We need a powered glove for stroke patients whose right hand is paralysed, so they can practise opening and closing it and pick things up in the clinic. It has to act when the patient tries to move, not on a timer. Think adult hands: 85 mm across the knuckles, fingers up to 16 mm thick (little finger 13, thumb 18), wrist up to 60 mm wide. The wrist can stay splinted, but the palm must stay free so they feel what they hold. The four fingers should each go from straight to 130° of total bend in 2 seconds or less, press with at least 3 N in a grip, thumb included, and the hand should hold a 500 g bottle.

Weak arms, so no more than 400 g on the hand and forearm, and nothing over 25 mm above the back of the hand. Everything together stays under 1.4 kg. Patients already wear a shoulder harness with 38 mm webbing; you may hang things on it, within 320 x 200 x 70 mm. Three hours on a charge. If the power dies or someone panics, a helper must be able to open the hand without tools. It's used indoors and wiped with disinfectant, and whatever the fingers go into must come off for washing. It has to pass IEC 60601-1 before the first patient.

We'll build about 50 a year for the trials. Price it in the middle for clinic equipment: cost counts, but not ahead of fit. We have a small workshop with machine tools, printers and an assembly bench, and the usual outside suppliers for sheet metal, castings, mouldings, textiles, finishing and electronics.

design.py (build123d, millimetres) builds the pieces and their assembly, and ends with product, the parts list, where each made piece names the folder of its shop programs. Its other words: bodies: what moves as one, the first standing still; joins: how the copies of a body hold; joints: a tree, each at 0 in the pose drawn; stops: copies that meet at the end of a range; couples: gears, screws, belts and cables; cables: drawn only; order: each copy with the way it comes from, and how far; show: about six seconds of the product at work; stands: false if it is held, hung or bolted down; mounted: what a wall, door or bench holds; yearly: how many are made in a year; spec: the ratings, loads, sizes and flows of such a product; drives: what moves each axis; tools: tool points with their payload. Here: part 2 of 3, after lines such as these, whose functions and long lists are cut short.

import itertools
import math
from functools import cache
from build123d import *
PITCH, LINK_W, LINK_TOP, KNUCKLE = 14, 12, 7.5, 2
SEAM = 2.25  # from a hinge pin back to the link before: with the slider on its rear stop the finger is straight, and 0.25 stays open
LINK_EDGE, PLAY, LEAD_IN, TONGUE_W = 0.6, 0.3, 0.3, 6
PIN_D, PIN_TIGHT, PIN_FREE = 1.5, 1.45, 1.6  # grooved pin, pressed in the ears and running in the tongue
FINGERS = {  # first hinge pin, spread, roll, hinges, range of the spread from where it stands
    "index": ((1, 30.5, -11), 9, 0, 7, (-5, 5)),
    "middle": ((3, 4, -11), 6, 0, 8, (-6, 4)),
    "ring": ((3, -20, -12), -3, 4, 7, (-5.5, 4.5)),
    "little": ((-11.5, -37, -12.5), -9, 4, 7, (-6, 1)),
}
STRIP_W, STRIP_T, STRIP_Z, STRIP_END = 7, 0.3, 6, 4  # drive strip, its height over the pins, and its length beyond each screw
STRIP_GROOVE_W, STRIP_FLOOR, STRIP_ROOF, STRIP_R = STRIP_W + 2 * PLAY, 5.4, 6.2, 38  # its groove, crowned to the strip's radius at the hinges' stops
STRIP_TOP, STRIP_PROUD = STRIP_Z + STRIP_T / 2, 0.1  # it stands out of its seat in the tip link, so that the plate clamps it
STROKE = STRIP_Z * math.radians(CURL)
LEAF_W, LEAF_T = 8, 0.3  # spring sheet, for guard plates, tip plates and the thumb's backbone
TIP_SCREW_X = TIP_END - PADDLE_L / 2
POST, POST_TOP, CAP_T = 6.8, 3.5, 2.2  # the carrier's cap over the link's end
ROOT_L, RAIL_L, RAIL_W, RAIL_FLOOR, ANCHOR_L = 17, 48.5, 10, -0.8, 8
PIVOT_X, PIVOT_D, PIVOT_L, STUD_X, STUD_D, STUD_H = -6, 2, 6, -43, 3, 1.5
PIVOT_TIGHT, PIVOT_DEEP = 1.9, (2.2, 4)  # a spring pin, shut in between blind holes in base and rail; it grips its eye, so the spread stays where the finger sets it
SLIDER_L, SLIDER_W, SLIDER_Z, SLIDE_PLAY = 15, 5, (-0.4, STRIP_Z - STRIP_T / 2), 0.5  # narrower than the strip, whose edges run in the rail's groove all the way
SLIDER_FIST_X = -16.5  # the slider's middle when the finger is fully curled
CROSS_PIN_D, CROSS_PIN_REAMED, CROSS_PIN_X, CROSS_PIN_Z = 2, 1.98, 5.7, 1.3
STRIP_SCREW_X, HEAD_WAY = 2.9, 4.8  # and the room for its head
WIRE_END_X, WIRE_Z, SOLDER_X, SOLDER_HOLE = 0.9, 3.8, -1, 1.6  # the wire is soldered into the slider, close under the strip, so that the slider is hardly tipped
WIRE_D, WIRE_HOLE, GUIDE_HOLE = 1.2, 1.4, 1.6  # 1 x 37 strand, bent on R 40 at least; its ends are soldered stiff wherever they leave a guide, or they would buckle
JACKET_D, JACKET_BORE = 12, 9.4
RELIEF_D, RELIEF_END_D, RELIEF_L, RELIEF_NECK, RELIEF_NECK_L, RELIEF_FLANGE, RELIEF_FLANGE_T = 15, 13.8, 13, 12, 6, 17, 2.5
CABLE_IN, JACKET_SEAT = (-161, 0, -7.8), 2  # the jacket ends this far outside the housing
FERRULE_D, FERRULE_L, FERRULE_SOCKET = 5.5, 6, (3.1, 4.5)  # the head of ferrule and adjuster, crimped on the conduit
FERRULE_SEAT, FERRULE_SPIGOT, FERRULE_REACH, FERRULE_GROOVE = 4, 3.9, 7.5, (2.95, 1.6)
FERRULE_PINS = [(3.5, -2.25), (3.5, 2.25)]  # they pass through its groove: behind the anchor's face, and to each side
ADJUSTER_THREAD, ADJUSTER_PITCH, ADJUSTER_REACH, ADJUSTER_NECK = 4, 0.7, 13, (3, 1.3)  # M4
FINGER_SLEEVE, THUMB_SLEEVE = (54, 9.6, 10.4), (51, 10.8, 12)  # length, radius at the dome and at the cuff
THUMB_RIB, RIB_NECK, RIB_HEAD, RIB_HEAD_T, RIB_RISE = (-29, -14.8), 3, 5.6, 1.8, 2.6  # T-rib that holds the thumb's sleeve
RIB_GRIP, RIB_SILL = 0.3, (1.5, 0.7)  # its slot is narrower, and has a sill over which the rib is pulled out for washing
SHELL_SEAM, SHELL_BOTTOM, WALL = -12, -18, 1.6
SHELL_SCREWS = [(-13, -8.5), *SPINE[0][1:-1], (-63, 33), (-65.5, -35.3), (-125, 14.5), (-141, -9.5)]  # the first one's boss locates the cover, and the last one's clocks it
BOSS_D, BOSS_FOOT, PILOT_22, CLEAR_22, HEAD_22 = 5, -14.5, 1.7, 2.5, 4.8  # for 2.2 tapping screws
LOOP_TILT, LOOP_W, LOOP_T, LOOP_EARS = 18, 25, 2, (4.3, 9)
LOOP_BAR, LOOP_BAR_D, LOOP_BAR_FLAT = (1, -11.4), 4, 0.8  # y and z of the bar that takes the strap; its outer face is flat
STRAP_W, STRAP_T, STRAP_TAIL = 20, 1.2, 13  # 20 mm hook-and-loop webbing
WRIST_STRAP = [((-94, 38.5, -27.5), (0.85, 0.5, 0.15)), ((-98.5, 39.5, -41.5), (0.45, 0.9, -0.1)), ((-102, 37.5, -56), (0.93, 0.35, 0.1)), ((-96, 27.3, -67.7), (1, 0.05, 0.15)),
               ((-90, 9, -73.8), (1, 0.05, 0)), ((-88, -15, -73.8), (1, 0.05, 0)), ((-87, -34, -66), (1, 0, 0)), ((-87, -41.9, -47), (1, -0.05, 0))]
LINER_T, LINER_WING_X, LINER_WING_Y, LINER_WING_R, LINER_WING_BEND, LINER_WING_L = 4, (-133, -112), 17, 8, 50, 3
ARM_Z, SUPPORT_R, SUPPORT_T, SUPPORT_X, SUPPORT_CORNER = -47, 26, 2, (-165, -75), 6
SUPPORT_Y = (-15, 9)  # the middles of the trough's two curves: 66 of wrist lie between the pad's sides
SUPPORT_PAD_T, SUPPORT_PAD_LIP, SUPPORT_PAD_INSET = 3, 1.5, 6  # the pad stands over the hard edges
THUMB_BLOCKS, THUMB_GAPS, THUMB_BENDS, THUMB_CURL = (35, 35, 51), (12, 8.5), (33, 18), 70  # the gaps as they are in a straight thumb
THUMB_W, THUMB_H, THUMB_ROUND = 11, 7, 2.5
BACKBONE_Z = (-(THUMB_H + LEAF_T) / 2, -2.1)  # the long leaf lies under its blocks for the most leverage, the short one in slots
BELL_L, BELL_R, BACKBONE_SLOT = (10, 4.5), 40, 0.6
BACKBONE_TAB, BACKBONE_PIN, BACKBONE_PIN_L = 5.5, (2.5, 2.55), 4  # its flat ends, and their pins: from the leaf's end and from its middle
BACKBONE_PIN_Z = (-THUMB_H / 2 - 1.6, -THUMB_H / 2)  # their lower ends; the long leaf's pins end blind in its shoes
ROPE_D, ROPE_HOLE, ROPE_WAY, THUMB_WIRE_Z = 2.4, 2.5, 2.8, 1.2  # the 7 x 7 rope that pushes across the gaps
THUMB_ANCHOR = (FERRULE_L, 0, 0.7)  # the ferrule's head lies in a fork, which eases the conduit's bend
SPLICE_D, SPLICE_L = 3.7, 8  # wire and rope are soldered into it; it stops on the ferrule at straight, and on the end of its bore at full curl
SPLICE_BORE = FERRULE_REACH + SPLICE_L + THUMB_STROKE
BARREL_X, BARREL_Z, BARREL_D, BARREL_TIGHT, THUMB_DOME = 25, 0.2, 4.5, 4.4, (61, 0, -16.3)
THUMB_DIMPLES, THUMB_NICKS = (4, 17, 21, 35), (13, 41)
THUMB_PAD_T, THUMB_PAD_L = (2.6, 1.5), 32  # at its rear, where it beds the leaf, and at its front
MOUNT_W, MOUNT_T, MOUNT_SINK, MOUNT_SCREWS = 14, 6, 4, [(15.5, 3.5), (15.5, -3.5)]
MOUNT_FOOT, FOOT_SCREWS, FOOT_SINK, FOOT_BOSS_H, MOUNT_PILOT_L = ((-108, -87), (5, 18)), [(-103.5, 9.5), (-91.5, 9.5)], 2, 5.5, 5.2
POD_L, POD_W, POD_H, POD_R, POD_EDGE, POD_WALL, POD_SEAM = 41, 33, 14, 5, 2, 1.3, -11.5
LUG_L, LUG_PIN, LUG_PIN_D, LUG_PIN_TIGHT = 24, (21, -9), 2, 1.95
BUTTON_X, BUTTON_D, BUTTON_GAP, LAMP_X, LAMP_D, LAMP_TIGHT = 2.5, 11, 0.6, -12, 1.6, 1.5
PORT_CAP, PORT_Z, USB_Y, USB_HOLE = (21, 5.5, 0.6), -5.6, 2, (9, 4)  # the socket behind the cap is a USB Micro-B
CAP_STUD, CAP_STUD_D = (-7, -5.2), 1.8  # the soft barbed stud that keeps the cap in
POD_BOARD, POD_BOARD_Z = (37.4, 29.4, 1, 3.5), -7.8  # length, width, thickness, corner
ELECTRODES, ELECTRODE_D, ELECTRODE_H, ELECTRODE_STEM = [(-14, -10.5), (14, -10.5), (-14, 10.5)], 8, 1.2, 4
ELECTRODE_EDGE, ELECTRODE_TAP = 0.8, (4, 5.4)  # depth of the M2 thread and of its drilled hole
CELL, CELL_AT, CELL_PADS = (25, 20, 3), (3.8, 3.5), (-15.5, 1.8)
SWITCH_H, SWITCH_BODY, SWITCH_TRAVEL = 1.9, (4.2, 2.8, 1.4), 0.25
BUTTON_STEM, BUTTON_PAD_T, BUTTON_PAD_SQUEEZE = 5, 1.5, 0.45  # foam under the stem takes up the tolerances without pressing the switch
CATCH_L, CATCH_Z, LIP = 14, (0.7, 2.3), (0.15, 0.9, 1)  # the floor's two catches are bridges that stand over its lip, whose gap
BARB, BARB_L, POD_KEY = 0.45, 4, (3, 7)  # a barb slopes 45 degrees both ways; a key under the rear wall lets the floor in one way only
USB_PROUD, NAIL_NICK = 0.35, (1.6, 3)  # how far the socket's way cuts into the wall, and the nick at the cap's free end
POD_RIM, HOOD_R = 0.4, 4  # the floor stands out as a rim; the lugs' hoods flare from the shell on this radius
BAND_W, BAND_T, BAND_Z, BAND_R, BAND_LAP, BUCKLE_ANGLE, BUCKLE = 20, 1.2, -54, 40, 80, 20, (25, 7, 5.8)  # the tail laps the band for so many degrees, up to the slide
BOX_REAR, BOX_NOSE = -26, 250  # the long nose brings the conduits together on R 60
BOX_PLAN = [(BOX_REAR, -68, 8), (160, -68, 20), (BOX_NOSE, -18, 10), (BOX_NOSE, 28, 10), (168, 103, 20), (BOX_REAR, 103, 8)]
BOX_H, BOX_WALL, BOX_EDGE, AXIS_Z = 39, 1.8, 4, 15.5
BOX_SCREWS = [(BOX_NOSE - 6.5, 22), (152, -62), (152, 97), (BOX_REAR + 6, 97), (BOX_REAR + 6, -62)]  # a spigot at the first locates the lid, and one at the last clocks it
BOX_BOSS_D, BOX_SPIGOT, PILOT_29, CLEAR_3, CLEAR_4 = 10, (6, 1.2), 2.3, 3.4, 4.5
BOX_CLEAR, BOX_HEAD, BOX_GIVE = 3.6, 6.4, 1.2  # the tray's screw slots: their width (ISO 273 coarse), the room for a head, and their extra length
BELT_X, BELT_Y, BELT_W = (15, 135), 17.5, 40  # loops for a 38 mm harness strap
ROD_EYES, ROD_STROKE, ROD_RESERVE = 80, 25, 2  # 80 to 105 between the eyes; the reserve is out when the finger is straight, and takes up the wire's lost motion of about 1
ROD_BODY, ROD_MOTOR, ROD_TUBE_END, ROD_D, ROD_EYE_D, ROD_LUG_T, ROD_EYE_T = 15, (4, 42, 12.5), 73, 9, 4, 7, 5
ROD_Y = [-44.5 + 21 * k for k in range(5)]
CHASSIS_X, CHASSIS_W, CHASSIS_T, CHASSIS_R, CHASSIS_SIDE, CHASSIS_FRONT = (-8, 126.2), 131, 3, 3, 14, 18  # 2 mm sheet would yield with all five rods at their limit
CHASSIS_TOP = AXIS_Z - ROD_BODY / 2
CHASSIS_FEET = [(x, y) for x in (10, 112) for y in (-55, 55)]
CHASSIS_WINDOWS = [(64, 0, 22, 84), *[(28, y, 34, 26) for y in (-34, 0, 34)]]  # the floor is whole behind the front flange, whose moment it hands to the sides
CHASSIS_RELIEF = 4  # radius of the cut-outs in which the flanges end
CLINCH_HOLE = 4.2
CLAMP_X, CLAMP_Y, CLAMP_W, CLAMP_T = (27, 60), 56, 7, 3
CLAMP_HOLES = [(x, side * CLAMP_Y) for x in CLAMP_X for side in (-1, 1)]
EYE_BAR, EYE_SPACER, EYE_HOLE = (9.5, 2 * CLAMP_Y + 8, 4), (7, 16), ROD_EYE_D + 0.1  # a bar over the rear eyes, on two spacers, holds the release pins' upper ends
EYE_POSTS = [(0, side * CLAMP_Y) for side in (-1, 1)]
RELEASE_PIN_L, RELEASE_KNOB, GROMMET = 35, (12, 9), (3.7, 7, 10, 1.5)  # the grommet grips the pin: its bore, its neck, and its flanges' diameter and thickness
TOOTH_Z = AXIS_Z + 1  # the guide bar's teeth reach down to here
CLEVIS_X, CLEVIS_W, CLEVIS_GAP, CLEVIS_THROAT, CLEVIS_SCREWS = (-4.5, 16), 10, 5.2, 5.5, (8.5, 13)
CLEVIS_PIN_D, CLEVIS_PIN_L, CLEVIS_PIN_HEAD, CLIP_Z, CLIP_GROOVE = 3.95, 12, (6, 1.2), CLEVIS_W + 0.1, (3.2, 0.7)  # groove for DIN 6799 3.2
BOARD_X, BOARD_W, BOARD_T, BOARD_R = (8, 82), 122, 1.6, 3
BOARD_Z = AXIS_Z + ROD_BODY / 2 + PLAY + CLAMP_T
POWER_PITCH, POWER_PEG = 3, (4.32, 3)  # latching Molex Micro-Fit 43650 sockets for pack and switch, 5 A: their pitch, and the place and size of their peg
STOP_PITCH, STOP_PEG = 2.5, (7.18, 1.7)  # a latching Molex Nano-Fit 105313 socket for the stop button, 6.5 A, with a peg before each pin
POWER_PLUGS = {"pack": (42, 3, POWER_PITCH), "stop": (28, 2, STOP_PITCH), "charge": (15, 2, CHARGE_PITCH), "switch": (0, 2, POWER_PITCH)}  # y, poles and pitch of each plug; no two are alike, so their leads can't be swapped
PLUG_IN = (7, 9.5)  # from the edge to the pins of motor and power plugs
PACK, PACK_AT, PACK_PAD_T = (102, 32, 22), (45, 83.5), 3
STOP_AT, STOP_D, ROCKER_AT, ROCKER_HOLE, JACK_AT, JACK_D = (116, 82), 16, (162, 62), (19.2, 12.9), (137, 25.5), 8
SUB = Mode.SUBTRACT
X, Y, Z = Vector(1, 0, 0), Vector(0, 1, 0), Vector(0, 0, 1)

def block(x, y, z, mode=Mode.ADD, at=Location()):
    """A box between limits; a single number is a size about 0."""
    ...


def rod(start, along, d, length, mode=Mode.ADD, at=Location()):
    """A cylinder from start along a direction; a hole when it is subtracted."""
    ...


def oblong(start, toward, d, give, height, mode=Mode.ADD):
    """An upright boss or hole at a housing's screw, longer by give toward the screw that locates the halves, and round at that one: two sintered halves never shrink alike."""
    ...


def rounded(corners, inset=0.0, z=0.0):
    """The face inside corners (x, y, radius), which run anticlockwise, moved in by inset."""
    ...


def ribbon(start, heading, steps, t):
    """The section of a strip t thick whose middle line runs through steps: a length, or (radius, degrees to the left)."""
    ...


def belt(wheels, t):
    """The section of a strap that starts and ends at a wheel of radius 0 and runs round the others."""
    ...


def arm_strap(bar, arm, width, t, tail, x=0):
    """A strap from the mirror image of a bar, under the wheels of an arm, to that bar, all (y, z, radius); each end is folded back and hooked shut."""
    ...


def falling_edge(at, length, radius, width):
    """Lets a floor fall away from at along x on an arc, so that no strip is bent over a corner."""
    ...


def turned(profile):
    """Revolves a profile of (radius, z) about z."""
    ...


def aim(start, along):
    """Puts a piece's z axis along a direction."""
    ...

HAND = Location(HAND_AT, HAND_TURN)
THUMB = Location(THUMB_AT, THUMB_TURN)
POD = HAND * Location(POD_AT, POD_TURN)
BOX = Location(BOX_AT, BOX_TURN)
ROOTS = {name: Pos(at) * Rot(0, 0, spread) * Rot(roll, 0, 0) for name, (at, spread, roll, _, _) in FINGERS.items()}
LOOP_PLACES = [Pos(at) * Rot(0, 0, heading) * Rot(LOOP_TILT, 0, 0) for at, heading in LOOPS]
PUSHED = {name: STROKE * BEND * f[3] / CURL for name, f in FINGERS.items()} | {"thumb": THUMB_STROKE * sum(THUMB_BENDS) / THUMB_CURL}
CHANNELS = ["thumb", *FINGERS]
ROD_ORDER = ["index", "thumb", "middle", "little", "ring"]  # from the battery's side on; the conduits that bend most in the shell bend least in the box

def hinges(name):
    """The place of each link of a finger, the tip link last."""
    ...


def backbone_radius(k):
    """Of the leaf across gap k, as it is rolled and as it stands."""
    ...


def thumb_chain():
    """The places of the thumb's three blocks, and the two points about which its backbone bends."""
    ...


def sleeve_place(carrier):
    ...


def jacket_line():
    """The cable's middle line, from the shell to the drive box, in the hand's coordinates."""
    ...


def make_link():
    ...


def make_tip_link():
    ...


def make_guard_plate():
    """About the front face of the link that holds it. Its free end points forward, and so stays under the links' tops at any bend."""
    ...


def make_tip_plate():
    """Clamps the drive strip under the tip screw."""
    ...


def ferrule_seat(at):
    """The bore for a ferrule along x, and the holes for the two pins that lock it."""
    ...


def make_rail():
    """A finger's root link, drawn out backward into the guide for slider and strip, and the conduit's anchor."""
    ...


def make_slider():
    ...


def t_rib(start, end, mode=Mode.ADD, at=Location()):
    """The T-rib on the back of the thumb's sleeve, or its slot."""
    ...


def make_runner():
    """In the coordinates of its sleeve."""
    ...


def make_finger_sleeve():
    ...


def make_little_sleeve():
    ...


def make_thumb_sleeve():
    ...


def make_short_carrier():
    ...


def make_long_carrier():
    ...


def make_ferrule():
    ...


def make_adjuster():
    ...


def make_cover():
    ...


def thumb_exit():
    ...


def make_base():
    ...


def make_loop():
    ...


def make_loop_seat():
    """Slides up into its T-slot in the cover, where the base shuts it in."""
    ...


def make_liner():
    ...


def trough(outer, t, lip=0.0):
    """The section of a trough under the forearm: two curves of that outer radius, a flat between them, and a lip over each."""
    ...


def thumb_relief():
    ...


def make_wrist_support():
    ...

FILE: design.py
def make_support_pad():
    with BuildPart() as pad:
        section = trough(SUPPORT_R - SUPPORT_T, SUPPORT_PAD_T, SUPPORT_PAD_LIP)
        extrude(Plane.YZ.offset(SUPPORT_X[0] + SUPPORT_PAD_INSET) * section, SUPPORT_X[1] - SUPPORT_X[0] - 2 * SUPPORT_PAD_INSET, dir=X)
        thumb_relief()
    return pad.part


def make_forearm_strap():
    bar = (LOOP_PLACES[0] * Pos(0, *LOOP_BAR)).position
    with BuildPart() as strap:
        arm_strap((bar.Y, bar.Z, LOOP_BAR_D / 2), [(y, ARM_Z, SUPPORT_R) for y in SUPPORT_Y], STRAP_W, STRAP_T, STRAP_TAIL, bar.X)
    return strap.part


def make_wrist_strap():
    """From the loop on the shell's shoulder over the heel of the thumb's first block, under the support and up to the other side."""
    ends, r, drop = [LOOP_PLACES[k] * Pos(0, *LOOP_BAR) for k in (1, 4)], (LOOP_BAR_D + STRAP_T) / 2, 7
    fold = belt([(r - STRAP_T - 0.1, 0.5 - drop, 0), (0, 0, -r), (r, -drop, 0)], STRAP_T)
    roots = [at * Pos(0, r, PLAY - drop) for at in ends]
    stations = [(roots[0].position, roots[0].x_axis.direction), *WRIST_STRAP, (roots[1].position, -roots[1].x_axis.direction)]
    along = list(itertools.accumulate((math.dist(tuple(a[0]), tuple(b[0])) for a, b in zip(stations, stations[1:])), initial=0))
    ways = [-roots[0].z_axis.direction, roots[1].z_axis.direction]
    middle, rim = (Edge.make_spline([Vector(p) + Vector(across).normalized() * out for p, across in stations], ways, parameters=along, scale=False) for out in (0, 1))
    with BuildPart() as strap:
        sections = []
        for share in (k / 48 for k in range(49)):
            way, across = middle % share, rim @ share - middle @ share
            sections.append(Plane(middle @ share, across - way * way.dot(across), way) * Face.make_rect(STRAP_W - 0.2, STRAP_T - 0.1))
        loft(sections, ruled=True)
        for at in ends:
            extrude(at * (Plane.YZ * fold), STRAP_W / 2, both=True)
            rod((-STRAP_W / 2, r - 0.6 * STRAP_T, 1 - drop), X, 1.4 * STRAP_T, STRAP_W, at=at)  # hooked shut
    return strap.part


# ---------------------------------------------------------------- thumb
def leaf_ends(k):
    """The leaves that end in block k: each one's number, and where its flat end starts, with x toward its gap."""
    rear = [(k - 1, Pos(BELL_L[k - 1], 0, BACKBONE_Z[k - 1]) * Rot(0, 0, 180))] if k > 0 else []
    return rear + ([(k, Pos(THUMB_BLOCKS[k] - BELL_L[k], 0, BACKBONE_Z[k]))] if k < 2 else [])


def backbone_pins(k):
    """The lower ends of the pins that hold block k to its leaves."""
    return [((end * Pos(BACKBONE_PIN[0] - BACKBONE_TAB, 0)).position.X, side * BACKBONE_PIN[1], BACKBONE_PIN_Z[leaf]) for leaf, end in leaf_ends(k) for side in (-1, 1)]


def leaf_seat(leaf, end):
    """The room for a leaf's end, and the bed on which it bends."""
    width, high = LEAF_W + SLIDE_PLAY, BACKBONE_SLOT if leaf else LEAF_T
    block((-BACKBONE_TAB - PLAY, BELL_L[leaf]), width, high, SUB, end)
    for roll in (0, 180) if leaf else (0,):
        falling_edge(end * Rot(roll, 0, 0) * Pos(0, 0, -high / 2), BELL_L[leaf], BELL_R, width)


def thumb_block(k):
    length = THUMB_BLOCKS[k]
    block((0, length), THUMB_W, THUMB_H)
    fillet(edges().filter_by(Axis.X).group_by(Axis.Z)[-1], THUMB_ROUND)
    for leaf, end in leaf_ends(k):
        if leaf:
            leaf_seat(leaf, end)
            block((-BACKBONE_TAB - 1.5, -BACKBONE_TAB), LEAF_W + SLIDE_PLAY, (-THUMB_H, BACKBONE_SLOT / 2), SUB, end)  # the slot is blown clear through here
    for pin in backbone_pins(k):
        rod(pin, Z, PIN_TIGHT, BACKBONE_PIN_L, SUB)
    start, end = [(Vector(THUMB_ANCHOR) + X * SPLICE_BORE, (length, 0, THUMB_WIRE_Z)), ((0, 0, THUMB_WIRE_Z), (length, 0, THUMB_WIRE_Z)), ((0, 0, THUMB_WIRE_Z), (BARREL_X, 0, BARREL_Z))][k]
    along = Vector(end) - Vector(start)
    rod(Vector(start) - along.normalized(), along, ROPE_WAY, along.length + 5, SUB)


def leaf_shoe(k, at=Location()):
    """Beds the long leaf's end under block k, and takes the other ends of its pins."""
    leaf_seat(0, at * leaf_ends(k)[0][1])
    for pin in backbone_pins(k)[:2]:
        rod(pin, Z, PIN_TIGHT, BACKBONE_PIN_L, SUB, at)


def make_thumb_root():
    with BuildPart() as root:
        thumb_block(0)
        block((0, THUMB_ANCHOR[0]), FERRULE_D + SLIDE_PLAY, THUMB_H, SUB)
        ferrule_seat(Pos(THUMB_ANCHOR))
        rod(THUMB_ANCHOR, X, FERRULE_SEAT, SPLICE_BORE, SUB)
        for x, y in MOUNT_SCREWS:
            rod((x, y, -THUMB_H / 2), Z, PILOT_22, MOUNT_PILOT_L, SUB)
    return root.part


def make_splice():
    """Along z, from the wire's end to the rope's."""
    with BuildPart() as splice:
        rod((0, 0, 0), Z, SPLICE_D, SPLICE_L)
        rod((0, 0, 0), Z, WIRE_HOLE, SPLICE_L, SUB)
        rod((0, 0, SPLICE_L), -Z, ROPE_HOLE, SPLICE_L / 2, SUB)
    return splice.part


def make_thumb_middle():
    with BuildPart() as middle:
        thumb_block(1)
    return middle.part


def make_thumb_tip():
    with BuildPart() as tip:
        thumb_block(2)
        rod((BARREL_X, -THUMB_W / 2, BARREL_Z), Y, BARREL_TIGHT, THUMB_W, SUB)
        t_rib(THUMB_RIB[0], 0, SUB, Pos(THUMB_DOME))
        block((0, RIB_SILL[0]), RIB_HEAD, (-RIB_SILL[1], 0), at=Pos(THUMB_DOME) * Pos(THUMB_RIB[1], 0, THUMB_SLEEVE[2] + RIB_RISE + RIB_HEAD_T))
        for side in (-1, 1):
            for x in THUMB_DIMPLES:
                rod((x, side * THUMB_W / 2, 0.5), -side * Y, 1, 0.5, SUB)
            for x in THUMB_NICKS:
                block((x - 0.5, x + 0.5), (side * THUMB_W / 2, side * (THUMB_W / 2 - 0.5)), (-THUMB_H / 2, 0.5), SUB)
    return tip.part


def backbone(k):
    """The leaf that bridges gap k, in the coordinates of the block before it."""
    blocks, _ = thumb_chain()
    start, steps = (THUMB_BLOCKS[k] - BELL_L[k] - BACKBONE_TAB, BACKBONE_Z[k]), [BACKBONE_TAB, (backbone_radius(k), -THUMB_BENDS[k]), BACKBONE_TAB]
    with BuildPart() as leaf:
        extrude(Plane.XZ * ribbon(start, 0, steps, LEAF_T), LEAF_W / 2, both=True)
        for at, pins in ((Location(), backbone_pins(k)[-2:]), (blocks[k].inverse() * blocks[k + 1], backbone_pins(k + 1)[:2])):
            for pin in pins:
                rod(pin, Z, PIN_FREE, BACKBONE_PIN_L, SUB, at)
    return leaf.part


def make_long_backbone():
    return backbone(0)


def make_short_backbone():
    return backbone(1)


def make_wire_barrel():
    """Lies across the thumb's tip block; a set screw from each end clamps the rope between them, which also locks it in the block."""
    with BuildPart() as barrel:
        rod((0, 0, -THUMB_W / 2), Z, BARREL_D, THUMB_W)
        chamfer(barrel.edges().group_by(Axis.Z)[-1], 0.3)
        rod((0, 0, -THUMB_W / 2), Z, 3, THUMB_W, SUB)  # M3
        rod((-BARREL_D, 0, 0), X, ROPE_HOLE, 2 * BARREL_D, SUB)
    return barrel.part


def make_thumb_pad():
    """A hard shoe under the middle block."""
    top, (rear, front) = -THUMB_H / 2, THUMB_PAD_T
    with BuildPart() as pad:
        with BuildSketch(Plane.XZ):
            Polygon((0, top), (0, top - rear), (BELL_L[0] + BACKBONE_TAB, top - rear), (THUMB_PAD_L, top - front), (THUMB_PAD_L, top), align=None)
        extrude(amount=THUMB_W / 2, both=True)
        leaf_shoe(1)
    return pad.part


def make_thumb_mount():
    """A foot under the base, and an arm that carries the thumb's first block."""
    seat = -THUMB_H / 2
    with BuildPart() as mount:
        block((-18, THUMB_BLOCKS[0]), MOUNT_W, (seat - MOUNT_T, seat), at=THUMB)
        block((-120, -80), (0, 40), (SHELL_BOTTOM, 0), SUB)
        block(*MOUNT_FOOT, (SHELL_BOTTOM - LINER_T, SHELL_BOTTOM))
        leaf_shoe(0, THUMB)
        thumb_exit()
        for x, y in MOUNT_SCREWS:
            rod((x, y, seat), -Z, CLEAR_22, MOUNT_T, SUB, THUMB)
            rod((x, y, seat - MOUNT_T), Z, HEAD_22, MOUNT_SINK, SUB, THUMB)  # no head touches the skin
        for x, y in FOOT_SCREWS:
            rod((x, y, SHELL_BOTTOM), -Z, CLEAR_22, LINER_T, SUB)
            rod((x, y, SHELL_BOTTOM - LINER_T + FOOT_SINK), -Z, HEAD_22, 12, SUB)
    return mount.part


# ---------------------------------------------------------------- cable
def make_strain_relief():
    """Along z from the housing's outer face."""
    inner, bore = -RELIEF_NECK_L - RELIEF_FLANGE_T, JACKET_D / 2
    with BuildPart() as relief:
        turned([(JACKET_BORE / 2, inner), (RELIEF_FLANGE / 2, inner), (RELIEF_FLANGE / 2, -RELIEF_NECK_L), (RELIEF_NECK / 2, -RELIEF_NECK_L), (RELIEF_NECK / 2, 0),
                (RELIEF_D / 2, 0), (RELIEF_END_D / 2, RELIEF_L), (bore, RELIEF_L), (bore, JACKET_SEAT), (JACKET_BORE / 2, JACKET_SEAT)])
        for side in (-1, 1):  # flats, which keep it from turning
            block((side * (RELIEF_NECK / 2 - 0.1), side * RELIEF_FLANGE), RELIEF_FLANGE, (inner, -RELIEF_NECK_L), SUB)
    return relief.part


def make_jacket():
    line = jacket_line()
    with BuildPart() as jacket:
        with BuildSketch(Plane(line[0] @ 0, z_dir=-X)):
            Circle(JACKET_D / 2)
            Circle(JACKET_BORE / 2, mode=SUB)
        sweep(path=Wire(line))
    return jacket.part


# ---------------------------------------------------------------- sensor pod
def pod_plan(inset=0.0, z=0.0):
    return rounded([(i * POD_L / 2, j * POD_W / 2, POD_R) for i, j in ((-1, -1), (1, -1), (1, 1), (-1, 1))], inset, z)


def pod_barbs(grow, mode):
    """The barbs on the floor's two catches, or their pockets in the shell."""
    root, tip, z = POD_W / 2 - POD_WALL - LIP[0], POD_W / 2 - POD_WALL + BARB + grow, POD_SEAM + sum(CATCH_Z) / 2
    for side in (Location(), Rot(0, 0, 180)):
        with BuildSketch(Plane(side * Plane.YZ.location)) as barb:
            Polygon((root, z - 0.1 - (tip - root)), (tip, z - 0.1), (tip, z + 0.1), (root, z + 0.1 + (tip - root)), align=None)
        extrude(barb.sketch, BARB_L / 2 + 3 * grow, both=True, mode=mode)


def make_pod_shell():
    y, z = LUG_PIN
    with BuildPart() as shell:
        extrude(pod_plan(), -POD_SEAM, dir=-Z)
        fillet(shell.edges().group_by(Axis.Z)[-1], POD_EDGE)
        with BuildSketch(Plane.YZ) as hood:
            Polygon((POD_W / 2 - 1, POD_SEAM), (y + 5, POD_SEAM), (y + 5, z + 0.5), (y + 2.5, z + 3.4), (POD_W / 2, z + 3.8), (POD_W / 2 - 1, -POD_EDGE / 2), align=None)
            fillet(hood.vertices().sort_by(Axis.X)[-3:], 1.2)
            fillet(hood.vertices().filter_by_position(Axis.X, POD_W / 2 - 0.1, POD_W / 2 + 0.1), HOOD_R)
            mirror(about=Plane.YZ)
        extrude(amount=LUG_L / 2, both=True)
        for side in (-1, 1):
            block(BAND_W + 0.6, (side * (POD_W / 2 + 0.5), side * POD_W), (POD_SEAM, z + LUG_PIN_D / 2 + BAND_T + 0.2), SUB)
            rod((-LUG_L / 2, side * y, z), X, LUG_PIN_TIGHT, LUG_L, SUB)
        extrude(pod_plan(POD_WALL, POD_SEAM), -POD_SEAM - POD_WALL, dir=Z, mode=SUB)
        rod((BUTTON_X, 0, 0), -Z, BUTTON_D + 2 * BUTTON_GAP, POD_WALL, SUB)
        rod((LAMP_X, 0, 0), -Z, LAMP_TIGHT, POD_WALL, SUB)
        port_cap(0.1, 0, SUB)
        block(2 * PORT_CAP[2], 2 * NAIL_NICK[0], NAIL_NICK[1], SUB, Pos(POD_L / 2, PORT_CAP[0] / 2, PORT_Z))
        block(2 * USB_PROUD, USB_HOLE[0], (POD_SEAM, PORT_Z), SUB, Pos(POD_L / 2 - POD_WALL, USB_Y))
        block((-POD_L / 2, 0), (POD_KEY[0] - PLAY, POD_KEY[1] + PLAY), (POD_SEAM, POD_SEAM + LIP[2] + PLAY), SUB)
        pod_barbs(0.1, SUB)
    return shell.part


def port_cap(grow, tight, mode):
    """The flap in the front wall, with its plug in the socket's opening."""
    with BuildSketch(Plane.YZ.offset(POD_L / 2)) as flap:
        with Locations((0, PORT_Z)):
            RectangleRounded(PORT_CAP[0] + 2 * grow, PORT_CAP[1] + 2 * grow, 1.5)
    extrude(flap.sketch, -PORT_CAP[2], mode=mode)
    with BuildSketch(Plane.YZ.offset(POD_L / 2)) as plug:
        with Locations((USB_Y, PORT_Z)):
            RectangleRounded(USB_HOLE[0] + 2 * tight, USB_HOLE[1] + 2 * tight, 1 + tight)
    extrude(plug.sketch, -POD_WALL + (USB_PROUD if mode == Mode.ADD else 0), mode=mode)
    rod((POD_L / 2, *CAP_STUD), -X, CAP_STUD_D + grow, POD_WALL, mode)


def make_port_cap():
    with BuildPart() as cap:
        port_cap(0, 0.03, Mode.ADD)
        with Locations(aim((POD_L / 2 - POD_WALL, *CAP_STUD), -X)):
            Cone(CAP_STUD_D / 2 + 0.45, CAP_STUD_D / 2 - 0.3, 1.2, align=(Align.CENTER, Align.CENTER, Align.MIN))
    return cap.part


def make_pod_floor():
    inside, (gap, lip_t, lip_h) = POD_WALL - POD_H, LIP
    with BuildPart() as floor:
        extrude(pod_plan(-POD_RIM, POD_SEAM), POD_H + POD_SEAM, dir=-Z)
        fillet(floor.edges().group_by(Axis.Z)[0], POD_EDGE * 0.75)
        extrude(pod_plan(POD_WALL + gap, POD_SEAM), lip_h, dir=Z)
        block((-POD_L / 2, 2 - POD_L / 2), POD_KEY, (POD_SEAM, POD_SEAM + lip_h))
        extrude(pod_plan(POD_WALL + gap + lip_t, inside), POD_H, dir=Z, mode=SUB)
        for side in (-1, 1):
            wall = side * (POD_W / 2 - POD_WALL - gap)
            block(CATCH_L + 5, (wall, wall - side * lip_t), (POD_SEAM, POD_SEAM + CATCH_Z[1]))
            block(CATCH_L, (wall, wall - side * lip_t), (POD_SEAM, POD_SEAM + CATCH_Z[0]), SUB)
        pod_barbs(0, Mode.ADD)
        block((-POD_L, POD_WALL - POD_L / 2), (-POD_KEY[1], 0), (POD_SEAM - 0.7, POD_SEAM), SUB)  # a blade turned in here opens it
        for x, y in ELECTRODES:
            rod((x, y, inside), Z, ELECTRODE_STEM + 2, POD_BOARD_Z - inside)
            rod((x, y, -POD_H), Z, ELECTRODE_STEM + 0.2, POD_H, SUB)
    return floor.part


def make_electrode():
    """A dry electrode; its stem carries the board, and the screw in it makes the contact."""
    stem = POD_BOARD_Z + POD_H
    with BuildPart() as electrode:
        rod((0, 0, 0), -Z, ELECTRODE_D, ELECTRODE_H)
        fillet(electrode.edges().group_by(Axis.Z)[0], ELECTRODE_EDGE)
        rod((0, 0, 0), Z, ELECTRODE_STEM, stem)
        rod((0, 0, stem), -Z, 2, ELECTRODE_TAP[0], SUB)
        rod((0, 0, stem), -Z, 1.6, ELECTRODE_TAP[1], SUB)
    return electrode.part


def make_pod_board():
    with BuildPart() as board:
        with BuildSketch():
            RectangleRounded(*POD_BOARD[:2], POD_BOARD[3])
            with Locations(*ELECTRODES):
                Circle(1.1, mode=SUB)
        extrude(amount=POD_BOARD[2])
    return board.part


def make_button():
    with BuildPart() as button:
        rod((0, 0, 0), -Z, BUTTON_D, POD_WALL)
        chamfer(button.edges().group_by(Axis.Z)[-1], 0.2)
        rod((0, 0, -BUTTON_GAP), -Z, BUTTON_D + 2 * BUTTON_GAP - 0.4, POD_WALL - BUTTON_GAP)
        rod((0, 0, -POD_WALL), -Z, BUTTON_D + 3, 0.9)
        rod((0, 0, 0), -Z, BUTTON_STEM, -(POD_BOARD_Z + POD_BOARD[2] + SWITCH_H + BUTTON_PAD_T - BUTTON_PAD_SQUEEZE))
    return button.part


def make_button_pad():
    with BuildPart() as pad:
        rod((0, 0, 0), Z, BUTTON_STEM, BUTTON_PAD_T)
    return pad.part


def make_band():
    r = BAND_R + 1.4 * BAND_T
    with BuildPart() as band:
        arm_strap((*LUG_PIN, LUG_PIN_D / 2), [(0, BAND_Z, BAND_R)], BAND_W, BAND_T, 10)
        start = (Pos(0, BAND_Z) * Rot(0, 0, BUCKLE_ANGLE) * Pos(r, 0)).position
        extrude(Plane.YZ * ribbon((start.X, start.Y), BUCKLE_ANGLE - 90, [(r, -BAND_LAP)], BAND_T), BAND_W / 2, both=True)
    return band.part


def make_buckle():
    """A slide on the band: x across the band, z outward."""
    with BuildPart() as buckle:
        block(*BUCKLE)
        fillet(buckle.edges(), 1.2)
        with BuildSketch(Plane.YZ):
            with Locations((0, -BAND_R - BAND_T)):
                Circle(BAND_R + 1.9 * BAND_T)
                Circle(BAND_R, mode=SUB)
        extrude(amount=BAND_W / 2 + PLAY, both=True, mode=SUB)
    return buckle.part


# ---------------------------------------------------------------- drive box
def box_half(outer):
    """Tray or lid, from the seam to its outer face, with bosses and half the cable's seat."""
    way, depth = Z * math.copysign(1, outer - AXIS_Z), abs(outer - AXIS_Z)
    extrude(rounded(BOX_PLAN, z=AXIS_Z), depth, dir=way)
    fillet(edges().group_by(Axis.Z)[-1 if outer else 0], BOX_EDGE)
    with BuildPart(mode=Mode.PRIVATE) as room:
        extrude(rounded(BOX_PLAN, BOX_WALL, AXIS_Z), depth - BOX_WALL, dir=way)
        fillet(room.edges().group_by(Axis.Z)[-1 if outer else 0], BOX_EDGE - BOX_WALL)
        block((BOX_NOSE - RELIEF_NECK_L, BOX_NOSE), RELIEF_FLANGE + 4, (0, BOX_H), SUB)
        for x, y in BOX_SCREWS:
            oblong((x, y, 0), BOX_SCREWS[0], BOX_BOSS_D, BOX_GIVE, BOX_H, SUB)
    add(room.part, mode=SUB)
    rod((BOX_NOSE, 0, AXIS_Z), -X, RELIEF_NECK, RELIEF_NECK_L, SUB)

def make_tray():
    with BuildPart() as tray:
        box_half(0)
        datum, far = BOX_SCREWS[0], BOX_SCREWS[-1]
        for x, y in (datum, far):  # spigots for the lid; the other three bosses meet flat
            oblong((x, y, AXIS_Z), datum, BOX_SPIGOT[0], BOX_GIVE, BOX_SPIGOT[1])
        chamfer(tray.edges().group_by(Axis.Z)[-1], LEAD_IN)
        for x, y in BOX_SCREWS:
            oblong((x, y, 0), datum, BOX_CLEAR, BOX_GIVE, BOX_H, SUB)
            oblong((x, y, 0), datum, BOX_HEAD, BOX_GIVE, AXIS_Z - 3, SUB)
        for x, y in CHASSIS_FEET:
            rod((x, y, 0), Z, 11, CHASSIS_TOP - CHASSIS_T)
            rod((x, y, 0), Z, CLEAR_3, CHASSIS_TOP, SUB)
            rod((x, y, 0), Z, 6.4, 2, SUB)
        with BuildSketch(Plane.XY.offset(BOX_WALL)):  # the pack's cradle
            with Locations(PACK_AT):
                Rectangle(PACK[0] + 3.4, PACK[1] + 3.4)
                Rectangle(PACK[0] + 0.6, PACK[1] + 0.6, mode=SUB)
        extrude(amount=9)
        for x in BELT_X:
            block(12, BELT_W + 8, (-6, 0), at=Pos(x, BELT_Y, 0))
            block(12, BELT_W, (-3, 0), SUB, Pos(x, BELT_Y, 0))
    return tray.part


def make_lid():
    with BuildPart() as lid:
        box_half(BOX_H)
        datum, far = BOX_SCREWS[0], BOX_SCREWS[-1]
        for x, y in (datum, far):  # the far spigot slides along its socket
            oblong((x, y, AXIS_Z), datum, BOX_SPIGOT[0] + PLAY, 2 * BOX_GIVE, BOX_SPIGOT[1] + PLAY, SUB)
        for x, y in BOX_SCREWS:
            rod((x, y, AXIS_Z), Z, PILOT_29, 13, SUB)
        for share in (-0.3, 0, 0.3):  # ribs that press on the pack's pad
            block(2, PACK[1] - 6, (BOX_WALL + PACK[2] + PACK_PAD_T - 0.9, BOX_H - 1), at=Pos(PACK_AT[0] + share * PACK[0], PACK_AT[1], 0))
        rod((*STOP_AT, BOX_H), -Z, STOP_D + 0.2, BOX_WALL, SUB)
        for y in ROD_Y:
            rod((0, y, BOX_H), -Z, GROMMET[1], BOX_WALL, SUB)
        block(*ROCKER_HOLE, (BOX_H - BOX_WALL, BOX_H), SUB, Pos(*ROCKER_AT))
        rod((JACK_AT[0], BOX_PLAN[4][1], JACK_AT[1]), -Y, JACK_D + 0.2, BOX_WALL, SUB)
    return lid.part


def chassis_holes():
    """x, y and diameter of each hole in the chassis's floor."""
    return [(x, y, CLINCH_HOLE) for x, y in CHASSIS_FEET + CLAMP_HOLES + EYE_POSTS] + [(0, y, EYE_HOLE) for y in ROD_Y]


def make_chassis():
    """Takes the push rods' thrust from their rear eyes to the conduits' adjusters in its front flange."""
    mid, r = CHASSIS_TOP - CHASSIS_T / 2, CHASSIS_R + CHASSIS_T / 2
    front, half = CHASSIS_X[1] - CHASSIS_R, CHASSIS_W / 2 - CHASSIS_R - CHASSIS_T
    with BuildPart() as chassis:
        block((CHASSIS_X[0], front), 2 * half, (CHASSIS_TOP - CHASSIS_T, CHASSIS_TOP))
        side = extrude(Plane.YZ.offset(CHASSIS_X[0]) * ribbon((half, mid), 0, [(r, 90), CHASSIS_SIDE - CHASSIS_R - CHASSIS_T], CHASSIS_T), front - CHASSIS_RELIEF - CHASSIS_X[0], dir=X)
        mirror(side, Plane.XZ)
        extrude(Plane.XZ * ribbon((front, mid), 0, [(r, 90), CHASSIS_FRONT - CHASSIS_R - CHASSIS_T], CHASSIS_T), half - CHASSIS_RELIEF, both=True)
        for y in (-half, half):
            rod((front, y, 0), Z, 2 * CHASSIS_RELIEF, CHASSIS_TOP, SUB)
        for x, y, d in chassis_holes():
            rod((x, y, 0), Z, d, CHASSIS_TOP, SUB)
        for y in ROD_Y:
            rod((CHASSIS_X[1], y, AXIS_Z), X, CLEAR_4, CHASSIS_T, SUB)
        with BuildSketch():
            for x, y, length, width in CHASSIS_WINDOWS:
                with Locations((x, y)):
                    RectangleRounded(length, width, 6)
        extrude(amount=CHASSIS_TOP, mode=SUB)
    return chassis.part


def eye_bar_holes():
    return [(0, y, EYE_HOLE) for y in ROD_Y] + [(x, y, CLEAR_3) for x, y in EYE_POSTS]


def make_eye_bar():
    with BuildPart() as bar:
        with BuildSketch():
            RectangleRounded(*EYE_BAR[:2], 2)
            for x, y, d in eye_bar_holes():
                with Locations((x, y)):
                    Circle(d / 2, mode=SUB)
        extrude(amount=EYE_BAR[2])
    return bar.part


def board_bridge():
    """Keeps the five push rods down, with play to slide, and carries the board."""
    block(CLAMP_W, 2 * CLAMP_Y + CLAMP_W, (CHASSIS_TOP, BOARD_Z))
    block(CLAMP_W, 2 * CLAMP_Y - CLAMP_W + 0.2, (CHASSIS_TOP, BOARD_Z - CLAMP_T), SUB)
    fillet(edges().filter_by(Axis.Z).filter_by(lambda e: abs(e.center().Y) > CLAMP_Y), 2)
    for side in (-1, 1):
        rod((0, side * CLAMP_Y, 0), Z, CLEAR_3, BOX_H, SUB)


def make_clamp_bar():
    with BuildPart() as bar:
        board_bridge()
    return bar.part


def make_guide_bar():
    """Its teeth guide the push rods' tubes, and stop their motors where the release pins drop in."""
    with BuildPart() as bar:
        board_bridge()
        for y in ROD_Y:
            tooth = (y + ROD_BODY / 2 + PLAY, y + ROD_Y[1] - ROD_Y[0] - ROD_BODY / 2 - PLAY)
            block((ROD_MOTOR[1] - CLAMP_X[1], CLAMP_W / 2), tooth, (TOOTH_Z, BOARD_Z - CLAMP_T))
    return bar.part


def make_clevis():
    with BuildPart() as clevis:
        block(CLEVIS_X, CLEVIS_W, CLEVIS_W)
        block((CLEVIS_X[0], CLEVIS_THROAT), CLEVIS_W, CLEVIS_GAP, SUB)
        chamfer(clevis.edges().filter_by(Axis.Y).group_by(Axis.X)[0].sort_by(Axis.Z)[1:3], LEAD_IN)
        rod((0, 0, -CLEVIS_W / 2), Z, ROD_EYE_D, CLEVIS_W, SUB)
        rod((CLEVIS_THROAT, 0, 0), X, WIRE_HOLE, CLEVIS_X[1], SUB)
        for x in CLEVIS_SCREWS:
            rod((x, 0, -CLEVIS_W / 2), Z, 3, CLEVIS_W, SUB)  # M3; the lower set screw is the wire's seat, the upper one clamps it
    return clevis.part


def make_clevis_pin():
    with BuildPart() as pin:
        rod((0, 0, 0), Z, CLEVIS_PIN_D, CLEVIS_PIN_L)
        chamfer(pin.edges().group_by(Axis.Z)[-1], 0.3)
        rod((0, 0, 0), -Z, *CLEVIS_PIN_HEAD)
        rod((0, 0, CLIP_Z), Z, CLEVIS_PIN_D + 1, CLIP_GROOVE[1], SUB)
        rod((0, 0, CLIP_Z), Z, *CLIP_GROOVE)
    return pin.part


def make_drive_board():
    pins_x = BOARD_X[1] - PLUG_IN[1]
    with BuildPart() as board:
        with BuildSketch():
            with Locations((sum(BOARD_X) / 2, 0)):
                RectangleRounded(BOARD_X[1] - BOARD_X[0], BOARD_W, BOARD_R)
            with Locations(*CLAMP_HOLES):
                Circle(1.6, mode=SUB)
            with Locations(*[(pins_x + POWER_PEG[0], POWER_PLUGS[name][0]) for name in ("pack", "switch")]):
                Circle(POWER_PEG[1] / 2, mode=SUB)
            with Locations(*[(pins_x + STOP_PEG[0], POWER_PLUGS["stop"][0] + side * STOP_PITCH / 2) for side in (-1, 1)]):
                Circle(STOP_PEG[1] / 2, mode=SUB)
        extrude(amount=BOARD_T)
    return board.part


def make_pack_pad():
    with BuildPart() as pad:
        with BuildSketch():
            RectangleRounded(PACK[0] - 20, PACK[1] - 4, 3)
        extrude(amount=PACK_PAD_T)
    return pad.part


# ---------------------------------------------------------------- bought parts
def make_push_rod_case():
    with BuildPart() as case:
        block((ROD_MOTOR[1], ROD_TUBE_END), ROD_BODY, ROD_BODY)
        block(ROD_MOTOR[:2], (-ROD_BODY / 2, ROD_MOTOR[2]), ROD_BODY)
        fillet(case.edges().filter_by(Axis.X), 2)
        block((-ROD_MOTOR[0], ROD_MOTOR[0]), 2 * ROD_EYE_D, ROD_LUG_T)
        fillet(case.edges().filter_by(Axis.Z).group_by(Axis.X)[0], 2)
        rod((0, 0, -ROD_BODY), Z, ROD_EYE_D + 0.1, 2 * ROD_BODY, SUB)
        rod((ROD_TUBE_END, 0, 0), -X, ROD_D + 0.1, ROD_STROKE + 12, SUB)
    return case.part


def make_push_rod():
    """About its eye."""
    with BuildPart() as ram:
        rod((-5, 0, 0), -X, ROD_D, ROD_STROKE + 13)
        block((-5, 0), ROD_D - 2, ROD_EYE_T)
        rod((0, 0, -ROD_EYE_T / 2), Z, ROD_D, ROD_EYE_T)
        rod((0, 0, -ROD_EYE_T / 2), Z, ROD_EYE_D, ROD_EYE_T, SUB)
    return ram.part


def make_pouch(size):
    with BuildPart() as pouch:
        block(size[0], size[1], (0, size[2]))
        fillet(pouch.edges().filter_by(Axis.X), size[2] / 5)
    return pouch.part


def make_stop_button():
    with BuildPart() as button:
        turned([(0, -22), (STOP_D / 2 - 1, -22), (STOP_D / 2 - 1, -10), (STOP_D / 2, -10), (STOP_D / 2, 0), (10, 0), (10, 2), (6, 2), (6, 8), (12, 8), (12, 13), (9, 15.5), (0, 16)])
        for side in (-1, 1):
            block((side * 2.7, side * 3.3), 2.8, (-26, -22))
    return button.part


def make_rocker():
    with BuildPart() as rocker:
        block(19, 12.7, (-11, 0))
        block(21, 15, (0, 2))
        with BuildSketch(Plane.XZ):
            Polygon((-8, 2), (8, 2), (8, 5), (0, 3.2), (-8, 2.4), align=None)
        extrude(amount=5, both=True)
        for side in (-1, 1):
            block((side * 3.1, side * 3.9), 4.8, (-17, -11))
    return rocker.part


def make_jack():
    with BuildPart() as jack:
        turned([(0, -13), (3.25, -13), (3.25, -8), (JACK_D / 2, -8), (JACK_D / 2, 0), (5, 0), (5, 2), (2.8, 2), (2.8, -7), (1, -7), (1, 0), (0, 0)])
    return jack.part


@cache
def make_screw(d, length, head, high, tapping=False):
    """A pan or button head screw with its recess."""
    tip = (0.2, 0.8 * d) if tapping else (0.38 * d, 0.12 * d)
    with BuildPart() as screw:
        turned([(0, -length), (tip[0], -length), (d / 2, tip[1] - length), (d / 2, 0), (0, 0)])
        with BuildSketch(Plane.XZ):
            with BuildLine():
                Polyline((0.42 * d, high), (0, high), (0, 0), (head / 2, 0), (head / 2, high / 5))
                SagittaArc((head / 2, high / 5), (0.42 * d, high), -high / 7)
            make_face()
        revolve(axis=Axis.Z)
        with BuildSketch(Plane.XY.offset(high)):
            RegularPolygon(d / 3, 6, major_radius=False)
        extrude(amount=-0.65 * high, mode=SUB)
    return screw.part


@cache
def make_set_screw(d, length):
    with BuildPart() as screw:
        turned([(0, -length), (0.38 * d, -length), (d / 2, 0.12 * d - length), (d / 2, 0), (0, 0)])
        with BuildSketch():
            RegularPolygon(d / 4, 6, major_radius=False)
        extrude(amount=-0.55 * d, mode=SUB)
    return screw.part


@cache
def make_dowel(d, length):
    with BuildPart() as dowel:
        rod((0, 0, 0), Z, d, length)
        chamfer(dowel.edges().filter_by(GeomType.CIRCLE), d / 10)
    return dowel.part


@cache
def make_nut(d, flats, high):
    with BuildPart() as nut:
        with BuildSketch():
            RegularPolygon(flats / 2, 6, major_radius=False)
            Circle(d / 2, mode=SUB)
        extrude(amount=high)
    return nut.part


def make_clinch_nut():
    with BuildPart() as nut:
        turned([(1.5, -0.9), (CLINCH_HOLE / 2, -0.9), (CLINCH_HOLE / 2, 0), (3.15, 0), (3.15, 1.5), (1.5, 1.5)])
    return nut.part


def make_spacer():
    with BuildPart() as spacer:
        rod((0, 0, 0), Z, *EYE_SPACER)
        rod((0, 0, 0), Z, 3.2, EYE_SPACER[1], SUB)
    return spacer.part


def make_release_pin():
    """About the underside of its knob."""
    r, knob, high = ROD_EYE_D / 2, RELEASE_KNOB[0] / 2, RELEASE_KNOB[1]
    with BuildPart() as pin:
        turned([(0, -RELEASE_PIN_L), (r - LEAD_IN, -RELEASE_PIN_L), (r, LEAD_IN - RELEASE_PIN_L), (r, 0), (knob / 2, 0), (knob / 2, high - 4), (knob, high - 2), (knob, high), (0, high)])
        fillet(pin.edges().group_by(Axis.Z)[-1], 1)
    return pin.part


def make_grommet():
    """About the lid's outer face."""
    bore, neck, flange, t = GROMMET
    with BuildPart() as grommet:
        rod((0, 0, t), -Z, flange, BOX_WALL + 2 * t)
        rod((0, 0, 0), -Z, flange, BOX_WALL, SUB)
        rod((0, 0, 0), -Z, neck, BOX_WALL)
        rod((0, 0, t), -Z, bore, BOX_WALL + 2 * t, SUB)
    return grommet.part


def make_insert():
    with BuildPart() as insert:
        turned([(1.5, -4), (2, -4), (2, 0), (1.5, 0)])
    return insert.part


def make_clip():
    with BuildPart() as clip:
        turned([(CLIP_GROOVE[0] / 2, 0), (3.5, 0), (3.5, 0.6), (CLIP_GROOVE[0] / 2, 0.6)])
        block((0, 4), CLIP_GROOVE[0] - 0.4, (0, 0.6), SUB)
    return clip.part


def make_pod_switch():
    with BuildPart() as switch:
        block(*SWITCH_BODY[:2], (0, SWITCH_BODY[2]))
        rod((0, 0, SWITCH_H), -Z, 2.05, 1.2 + SWITCH_TRAVEL, SUB)
    return switch.part


def make_switch_plunger():
    with BuildPart() as plunger:
        rod((0, 0, SWITCH_H), -Z, 2, 1.2)
    return plunger.part


def make_light_pipe():
    with BuildPart() as pipe:
        rod((0, 0, 0), -Z, LAMP_D, 5)
    return pipe.part


# ---------------------------------------------------------------- where the copies stand
CHAINS = {name: hinges(name) for name in FINGERS}
LINKS = [at for chain in CHAINS.values() for at in chain[:-1]]
TIPS = [chain[-1] for chain in CHAINS.values()]
RAILS = [HAND * at for at in ROOTS.values()]
SLIDERS = [HAND * ROOTS[name] * Pos(SLIDER_FIST_X - STROKE + PUSHED[name], 0, 0) for name in FINGERS]
CARRIER_OF = ["Short carrier", "Long carrier", "Long carrier", "Short carrier"]
BLOCKS, KNEES = thumb_chain()
BARREL = BLOCKS[2] * Pos(BARREL_X, 0, BARREL_Z) * Rot(-90, 0, 0)
SLEEVES = [at * sleeve_place(name) for at, name in zip(TIPS, CARRIER_OF)]
GUARDS = [at * Pos(PITCH - SEAM, 0, STRIP_ROOF) for at in LINKS] + [at * Pos(-SEAM, 0, STRIP_ROOF) for at in RAILS]
ANCHORS = [BLOCKS[0] * Pos(THUMB_ANCHOR), *[at * Pos(-RAIL_L, 0, WIRE_Z) for at in RAILS]]
FERRULES = [at * aim((0, 0, 0), -X) for at in ANCHORS]
SPLICE = ANCHORS[0] * aim((FERRULE_REACH + PUSHED["thumb"], 0, 0), X)
CASES = [BOX * Pos(0, ROD_Y[-1 - ROD_ORDER.index(name)], AXIS_Z) for name in CHANNELS]
GROMMETS = [at * Pos(0, 0, BOX_H - AXIS_Z) for at in CASES]
EYES = [at * Pos(ROD_EYES + ROD_RESERVE + PUSHED[name], 0, 0) for name, at in zip(CHANNELS, CASES)]
FLANGE = [at * aim((CHASSIS_X[1], 0, 0), X) for at in CASES]
ADJUSTERS = [at * Pos(0, 0, CHASSIS_T + 5.5) for at in FLANGE]
RELIEFS = [HAND * Pos(CABLE_IN) * Rot(0, -90, 0), BOX * Pos(BOX_NOSE, 0, AXIS_Z) * Rot(0, 90, 0)]
JACK = BOX * aim((JACK_AT[0], BOX_PLAN[4][1], JACK_AT[1]), Y)
BUCKLE_AT = POD * Pos(0, 0, BAND_Z) * Rot(BUCKLE_ANGLE - 90, 0, 0) * Pos(0, 0, BAND_R + BAND_T)
SWITCH = POD * Pos(BUTTON_X, 0, POD_BOARD_Z + POD_BOARD[2])
FLIP = Rot(180, 0, 0)

if __name__ == "__main__":
    link, guard_plate, tip_link, tip_plate, rail, slider = make_link(), make_guard_plate(), make_tip_link(), make_tip_plate(), make_rail(), make_slider()
    short_carrier, long_carrier, finger_sleeve, insert = make_short_carrier(), make_long_carrier(), make_finger_sleeve(), make_insert()
    loop, loop_seat, conduit_ferrule, adjuster, relief = make_loop(), make_loop_seat(), make_ferrule(), make_adjuster(), make_strain_relief()
    case, push_rod, clevis, clevis_pin, clip = make_push_rod_case(), make_push_rod(), make_clevis(), make_clevis_pin(), make_clip()
    electrode, runner, clinch_nut, spacer, release_pin, grommet = make_electrode(), make_runner(), make_clinch_nut(), make_spacer(), make_release_pin(), make_grommet()
    assembly = Compound(children=[
        HAND * make_base(),  # Base-1
        HAND * make_cover(),  # Cover-1
        *[HAND * Pos(x, y, SHELL_BOTTOM + 2) * FLIP * make_screw(2.2, 9.5, 4.2, 1.8, True) for x, y in SHELL_SCREWS],  # Shell screw
        HAND * make_liner(),  # Liner-1
        *[HAND * at * loop_seat for at in LOOP_PLACES],  # Loop seat
        *[HAND * at * loop for at in LOOP_PLACES],  # Loop
        *[HAND * at * aim((-LOOP_EARS[1], 0, 0), X) * make_dowel(PIN_D, 2 * LOOP_EARS[1]) for at in LOOP_PLACES],  # Loop pin
        HAND * make_forearm_strap(),  # Forearm strap-1
        HAND * make_wrist_strap(),  # Wrist strap-1
        HAND * Pos(0, 0, ARM_Z) * make_wrist_support(),  # Wrist support-1
        HAND * Pos(0, 0, ARM_Z) * make_support_pad(),  # Support pad-1
        *[at * Pos(PIVOT_X, 0, -KNUCKLE - PIVOT_DEEP[0]) * make_dowel(PIVOT_D, PIVOT_L) for at in RAILS],  # Pivot pin
        *[at * rail for at in RAILS],  # Root rail
        *[at * slider for at in SLIDERS],  # Slider
        *[at * aim((side * CROSS_PIN_X, -RAIL_W / 2, CROSS_PIN_Z), Y) * make_dowel(CROSS_PIN_D, RAIL_W) for at in SLIDERS for side in (-1, 1)],  # Slider pin
        *[at * Pos(STRIP_SCREW_X, 0, SLIDER_Z[1] + STRIP_T) * make_screw(2, 4, 4, 1.6) for at in SLIDERS],  # Strip screw
        *[at * conduit_ferrule for at in FERRULES],  # Ferrule
        *[at * Pos(x, y, -3.5) * make_dowel(PIN_D, 6) for at in ANCHORS for x, y in FERRULE_PINS],  # Ferrule pin
        *[at * link for at in LINKS],  # Link
        *[at * guard_plate for at in GUARDS],  # Guard plate
        *[at * tip_link for at in TIPS],  # Tip link
        *[at * Pos(TIP_SCREW_X, 0, STRIP_TOP) * tip_plate for at in TIPS],  # Tip plate
        *[at * aim((0, -LINK_W / 2, 0), Y) * make_dowel(PIN_D, LINK_W) for at in LINKS + TIPS],  # Hinge pin
        *[at * short_carrier for at, name in zip(TIPS, CARRIER_OF) if name == "Short carrier"],  # Short carrier
        *[at * long_carrier for at, name in zip(TIPS, CARRIER_OF) if name == "Long carrier"],  # Long carrier
        *[at * Pos(TIP_SCREW_X, 0, POST_TOP) * insert for at in TIPS],  # Tip insert
        *[at * Pos(TIP_SCREW_X, 0, STRIP_TOP + LEAF_T) * make_screw(3, 8, 5.7, 1.65) for at in TIPS],  # Tip screw
        *[at * runner for at in SLEEVES],  # Runner
        *[at * finger_sleeve for at in SLEEVES[:-1]],  # Finger sleeve
        SLEEVES[-1] * make_little_sleeve(),  # Little sleeve-1
        HAND * make_thumb_mount(),  # Thumb mount-1
        *[at * FLIP * make_screw(2.2, 6.5, 4.2, 1.8, True) for at in [BLOCKS[0] * Pos(x, y, MOUNT_SINK - THUMB_H / 2 - MOUNT_T) for x, y in MOUNT_SCREWS] + [HAND * Pos(x, y, SHELL_BOTTOM - LINER_T + FOOT_SINK) for x, y in FOOT_SCREWS]],  # Mount screw
        BLOCKS[0] * make_thumb_root(),  # Thumb root-1
        BLOCKS[1] * make_thumb_middle(),  # Thumb middle-1
        BLOCKS[2] * make_thumb_tip(),  # Thumb tip-1
        BLOCKS[0] * make_long_backbone(),  # Long backbone-1
        BLOCKS[1] * make_short_backbone(),  # Short backbone-1
        *[at * Pos(pin) * make_dowel(PIN_D, BACKBONE_PIN_L) for k, at in enumerate(BLOCKS) for pin in backbone_pins(k)],  # Backbone pin
        BLOCKS[1] * make_thumb_pad(),  # Thumb pad-1
        SPLICE * make_splice(),  # Splice-1
        BARREL * make_wire_barrel(),  # Wire barrel-1
        *[BARREL * side * Pos(0, 0, ROPE_D / 2 + 4) * make_set_screw(3, 4) for side in (Location(), FLIP)],  # Wire screw
        BLOCKS[2] * Pos(THUMB_DOME) * make_thumb_sleeve(),  # Thumb sleeve-1
        HAND * make_jacket(),  # Jacket-1
        *[at * relief for at in RELIEFS],  # Strain relief
        POD * make_pod_shell(),  # Pod shell-1
        POD * make_pod_floor(),  # Pod floor-1
        POD * make_port_cap(),  # Port cap-1
        POD * Pos(BUTTON_X, 0, 0) * make_button(),  # Button-1
        SWITCH * Pos(0, 0, SWITCH_H - BUTTON_PAD_SQUEEZE) * make_button_pad(),  # Button pad-1
        POD * Pos(LAMP_X, 0, 0) * make_light_pipe(),  # Light pipe-1
        POD * Pos(0, 0, POD_BOARD_Z) * make_pod_board(),  # Pod board-1
        SWITCH * make_pod_switch(),  # Pod switch-1
        SWITCH * make_switch_plunger(),  # Switch plunger-1
        POD * Pos(*CELL_AT, POD_WALL - POD_H) * make_pouch(CELL),  # Pod cell-1
        *[POD * Pos(x, y, -POD_H) * electrode for x, y in ELECTRODES],  # Electrode
        *[POD * Pos(x, y, POD_BOARD_Z + POD_BOARD[2]) * make_screw(2, 4, 4, 1.6) for x, y in ELECTRODES],  # Electrode screw
        *[POD * aim((-LUG_L / 2, side * LUG_PIN[0], LUG_PIN[1]), X) * make_dowel(LUG_PIN_D, LUG_L) for side in (-1, 1)],  # Band pin
        POD * make_band(),  # Band-1
        BUCKLE_AT * make_buckle(),  # Buckle-1
        BOX * make_tray(),  # Tray-1
        BOX * make_lid(),  # Lid-1
        *[BOX * Pos(x, y, AXIS_Z - 3) * FLIP * make_screw(2.9, 13, 5.6, 2.4, True) for x, y in BOX_SCREWS],  # Lid screw
        BOX * make_chassis(),  # Chassis-1
        *[at * clinch_nut for at in [BOX * Pos(x, y, CHASSIS_TOP) for x, y in CHASSIS_FEET] + [BOX * Pos(x, y, CHASSIS_TOP - CHASSIS_T) * FLIP for x, y in CLAMP_HOLES + EYE_POSTS]],  # Small clinch nut
        *[BOX * Pos(x, y, 2) * FLIP * make_screw(3, 8, 5.7, 1.65) for x, y in CHASSIS_FEET],  # Chassis screw
        *[BOX * Pos(x, y, CHASSIS_TOP) * spacer for x, y in EYE_POSTS],  # Eye spacer
        BOX * Pos(0, 0, CHASSIS_TOP + EYE_SPACER[1]) * make_eye_bar(),  # Eye bar-1
        *[BOX * Pos(x, y, CHASSIS_TOP + EYE_SPACER[1] + EYE_BAR[2]) * make_screw(3, 25, 5.6, 2.4) for x, y in EYE_POSTS],  # Eye screw
        *[at * case for at in CASES],  # Actuator case
        *[at * push_rod for at in EYES],  # Actuator rod
        *[at * grommet for at in GROMMETS],  # Grommet
        *[at * Pos(0, 0, GROMMET[3]) * release_pin for at in GROMMETS],  # Release pin
        *[at * clevis for at in EYES],  # Clevis
        *[at * Pos(0, 0, -CLEVIS_W / 2) * clevis_pin for at in EYES],  # Clevis pin
        *[at * Pos(0, 0, CLEVIS_W / 2 + 0.15) * clip for at in EYES],  # Clevis clip
        *[at * side * Pos(x, 0, WIRE_D / 2 + 4) * make_set_screw(3, 4) for at in EYES for side in (Location(), FLIP) for x in CLEVIS_SCREWS],  # Clevis screw
        *[at * adjuster for at in ADJUSTERS],  # Adjuster
        *[at * make_nut(ADJUSTER_THREAD, 7, 2) for at in [f * Pos(0, 0, CHASSIS_T) for f in FLANGE] + [f * FLIP for f in FLANGE]],  # Adjuster nut
        BOX * Pos(CLAMP_X[0], 0, 0) * make_clamp_bar(),  # Clamp bar-1
        BOX * Pos(CLAMP_X[1], 0, 0) * make_guide_bar(),  # Guide bar-1
        BOX * Pos(0, 0, BOARD_Z) * make_drive_board(),  # Drive board-1
        *[BOX * Pos(x, y, BOARD_Z + BOARD_T) * make_screw(3, 25, 5.6, 2.4) for x, y in CLAMP_HOLES],  # Board screw
        BOX * Pos(*PACK_AT, BOX_WALL) * make_pouch(PACK),  # Battery pack-1
        BOX * Pos(*PACK_AT, BOX_WALL + PACK[2]) * make_pack_pad(),  # Pack pad-1
        BOX * Pos(*STOP_AT, BOX_H) * make_stop_button(),  # Stop button-1
        BOX * Pos(*STOP_AT, BOX_H - BOX_WALL - 3) * make_nut(STOP_D, 19, 3),  # Stop nut-1
        BOX * Pos(*ROCKER_AT, BOX_H) * make_rocker(),  # Power switch-1
        JACK * make_jack(),  # Charge socket-1
        JACK * Pos(0, 0, -BOX_WALL - 4) * make_nut(JACK_D, 13, 4),  # Socket nut-1
    ])
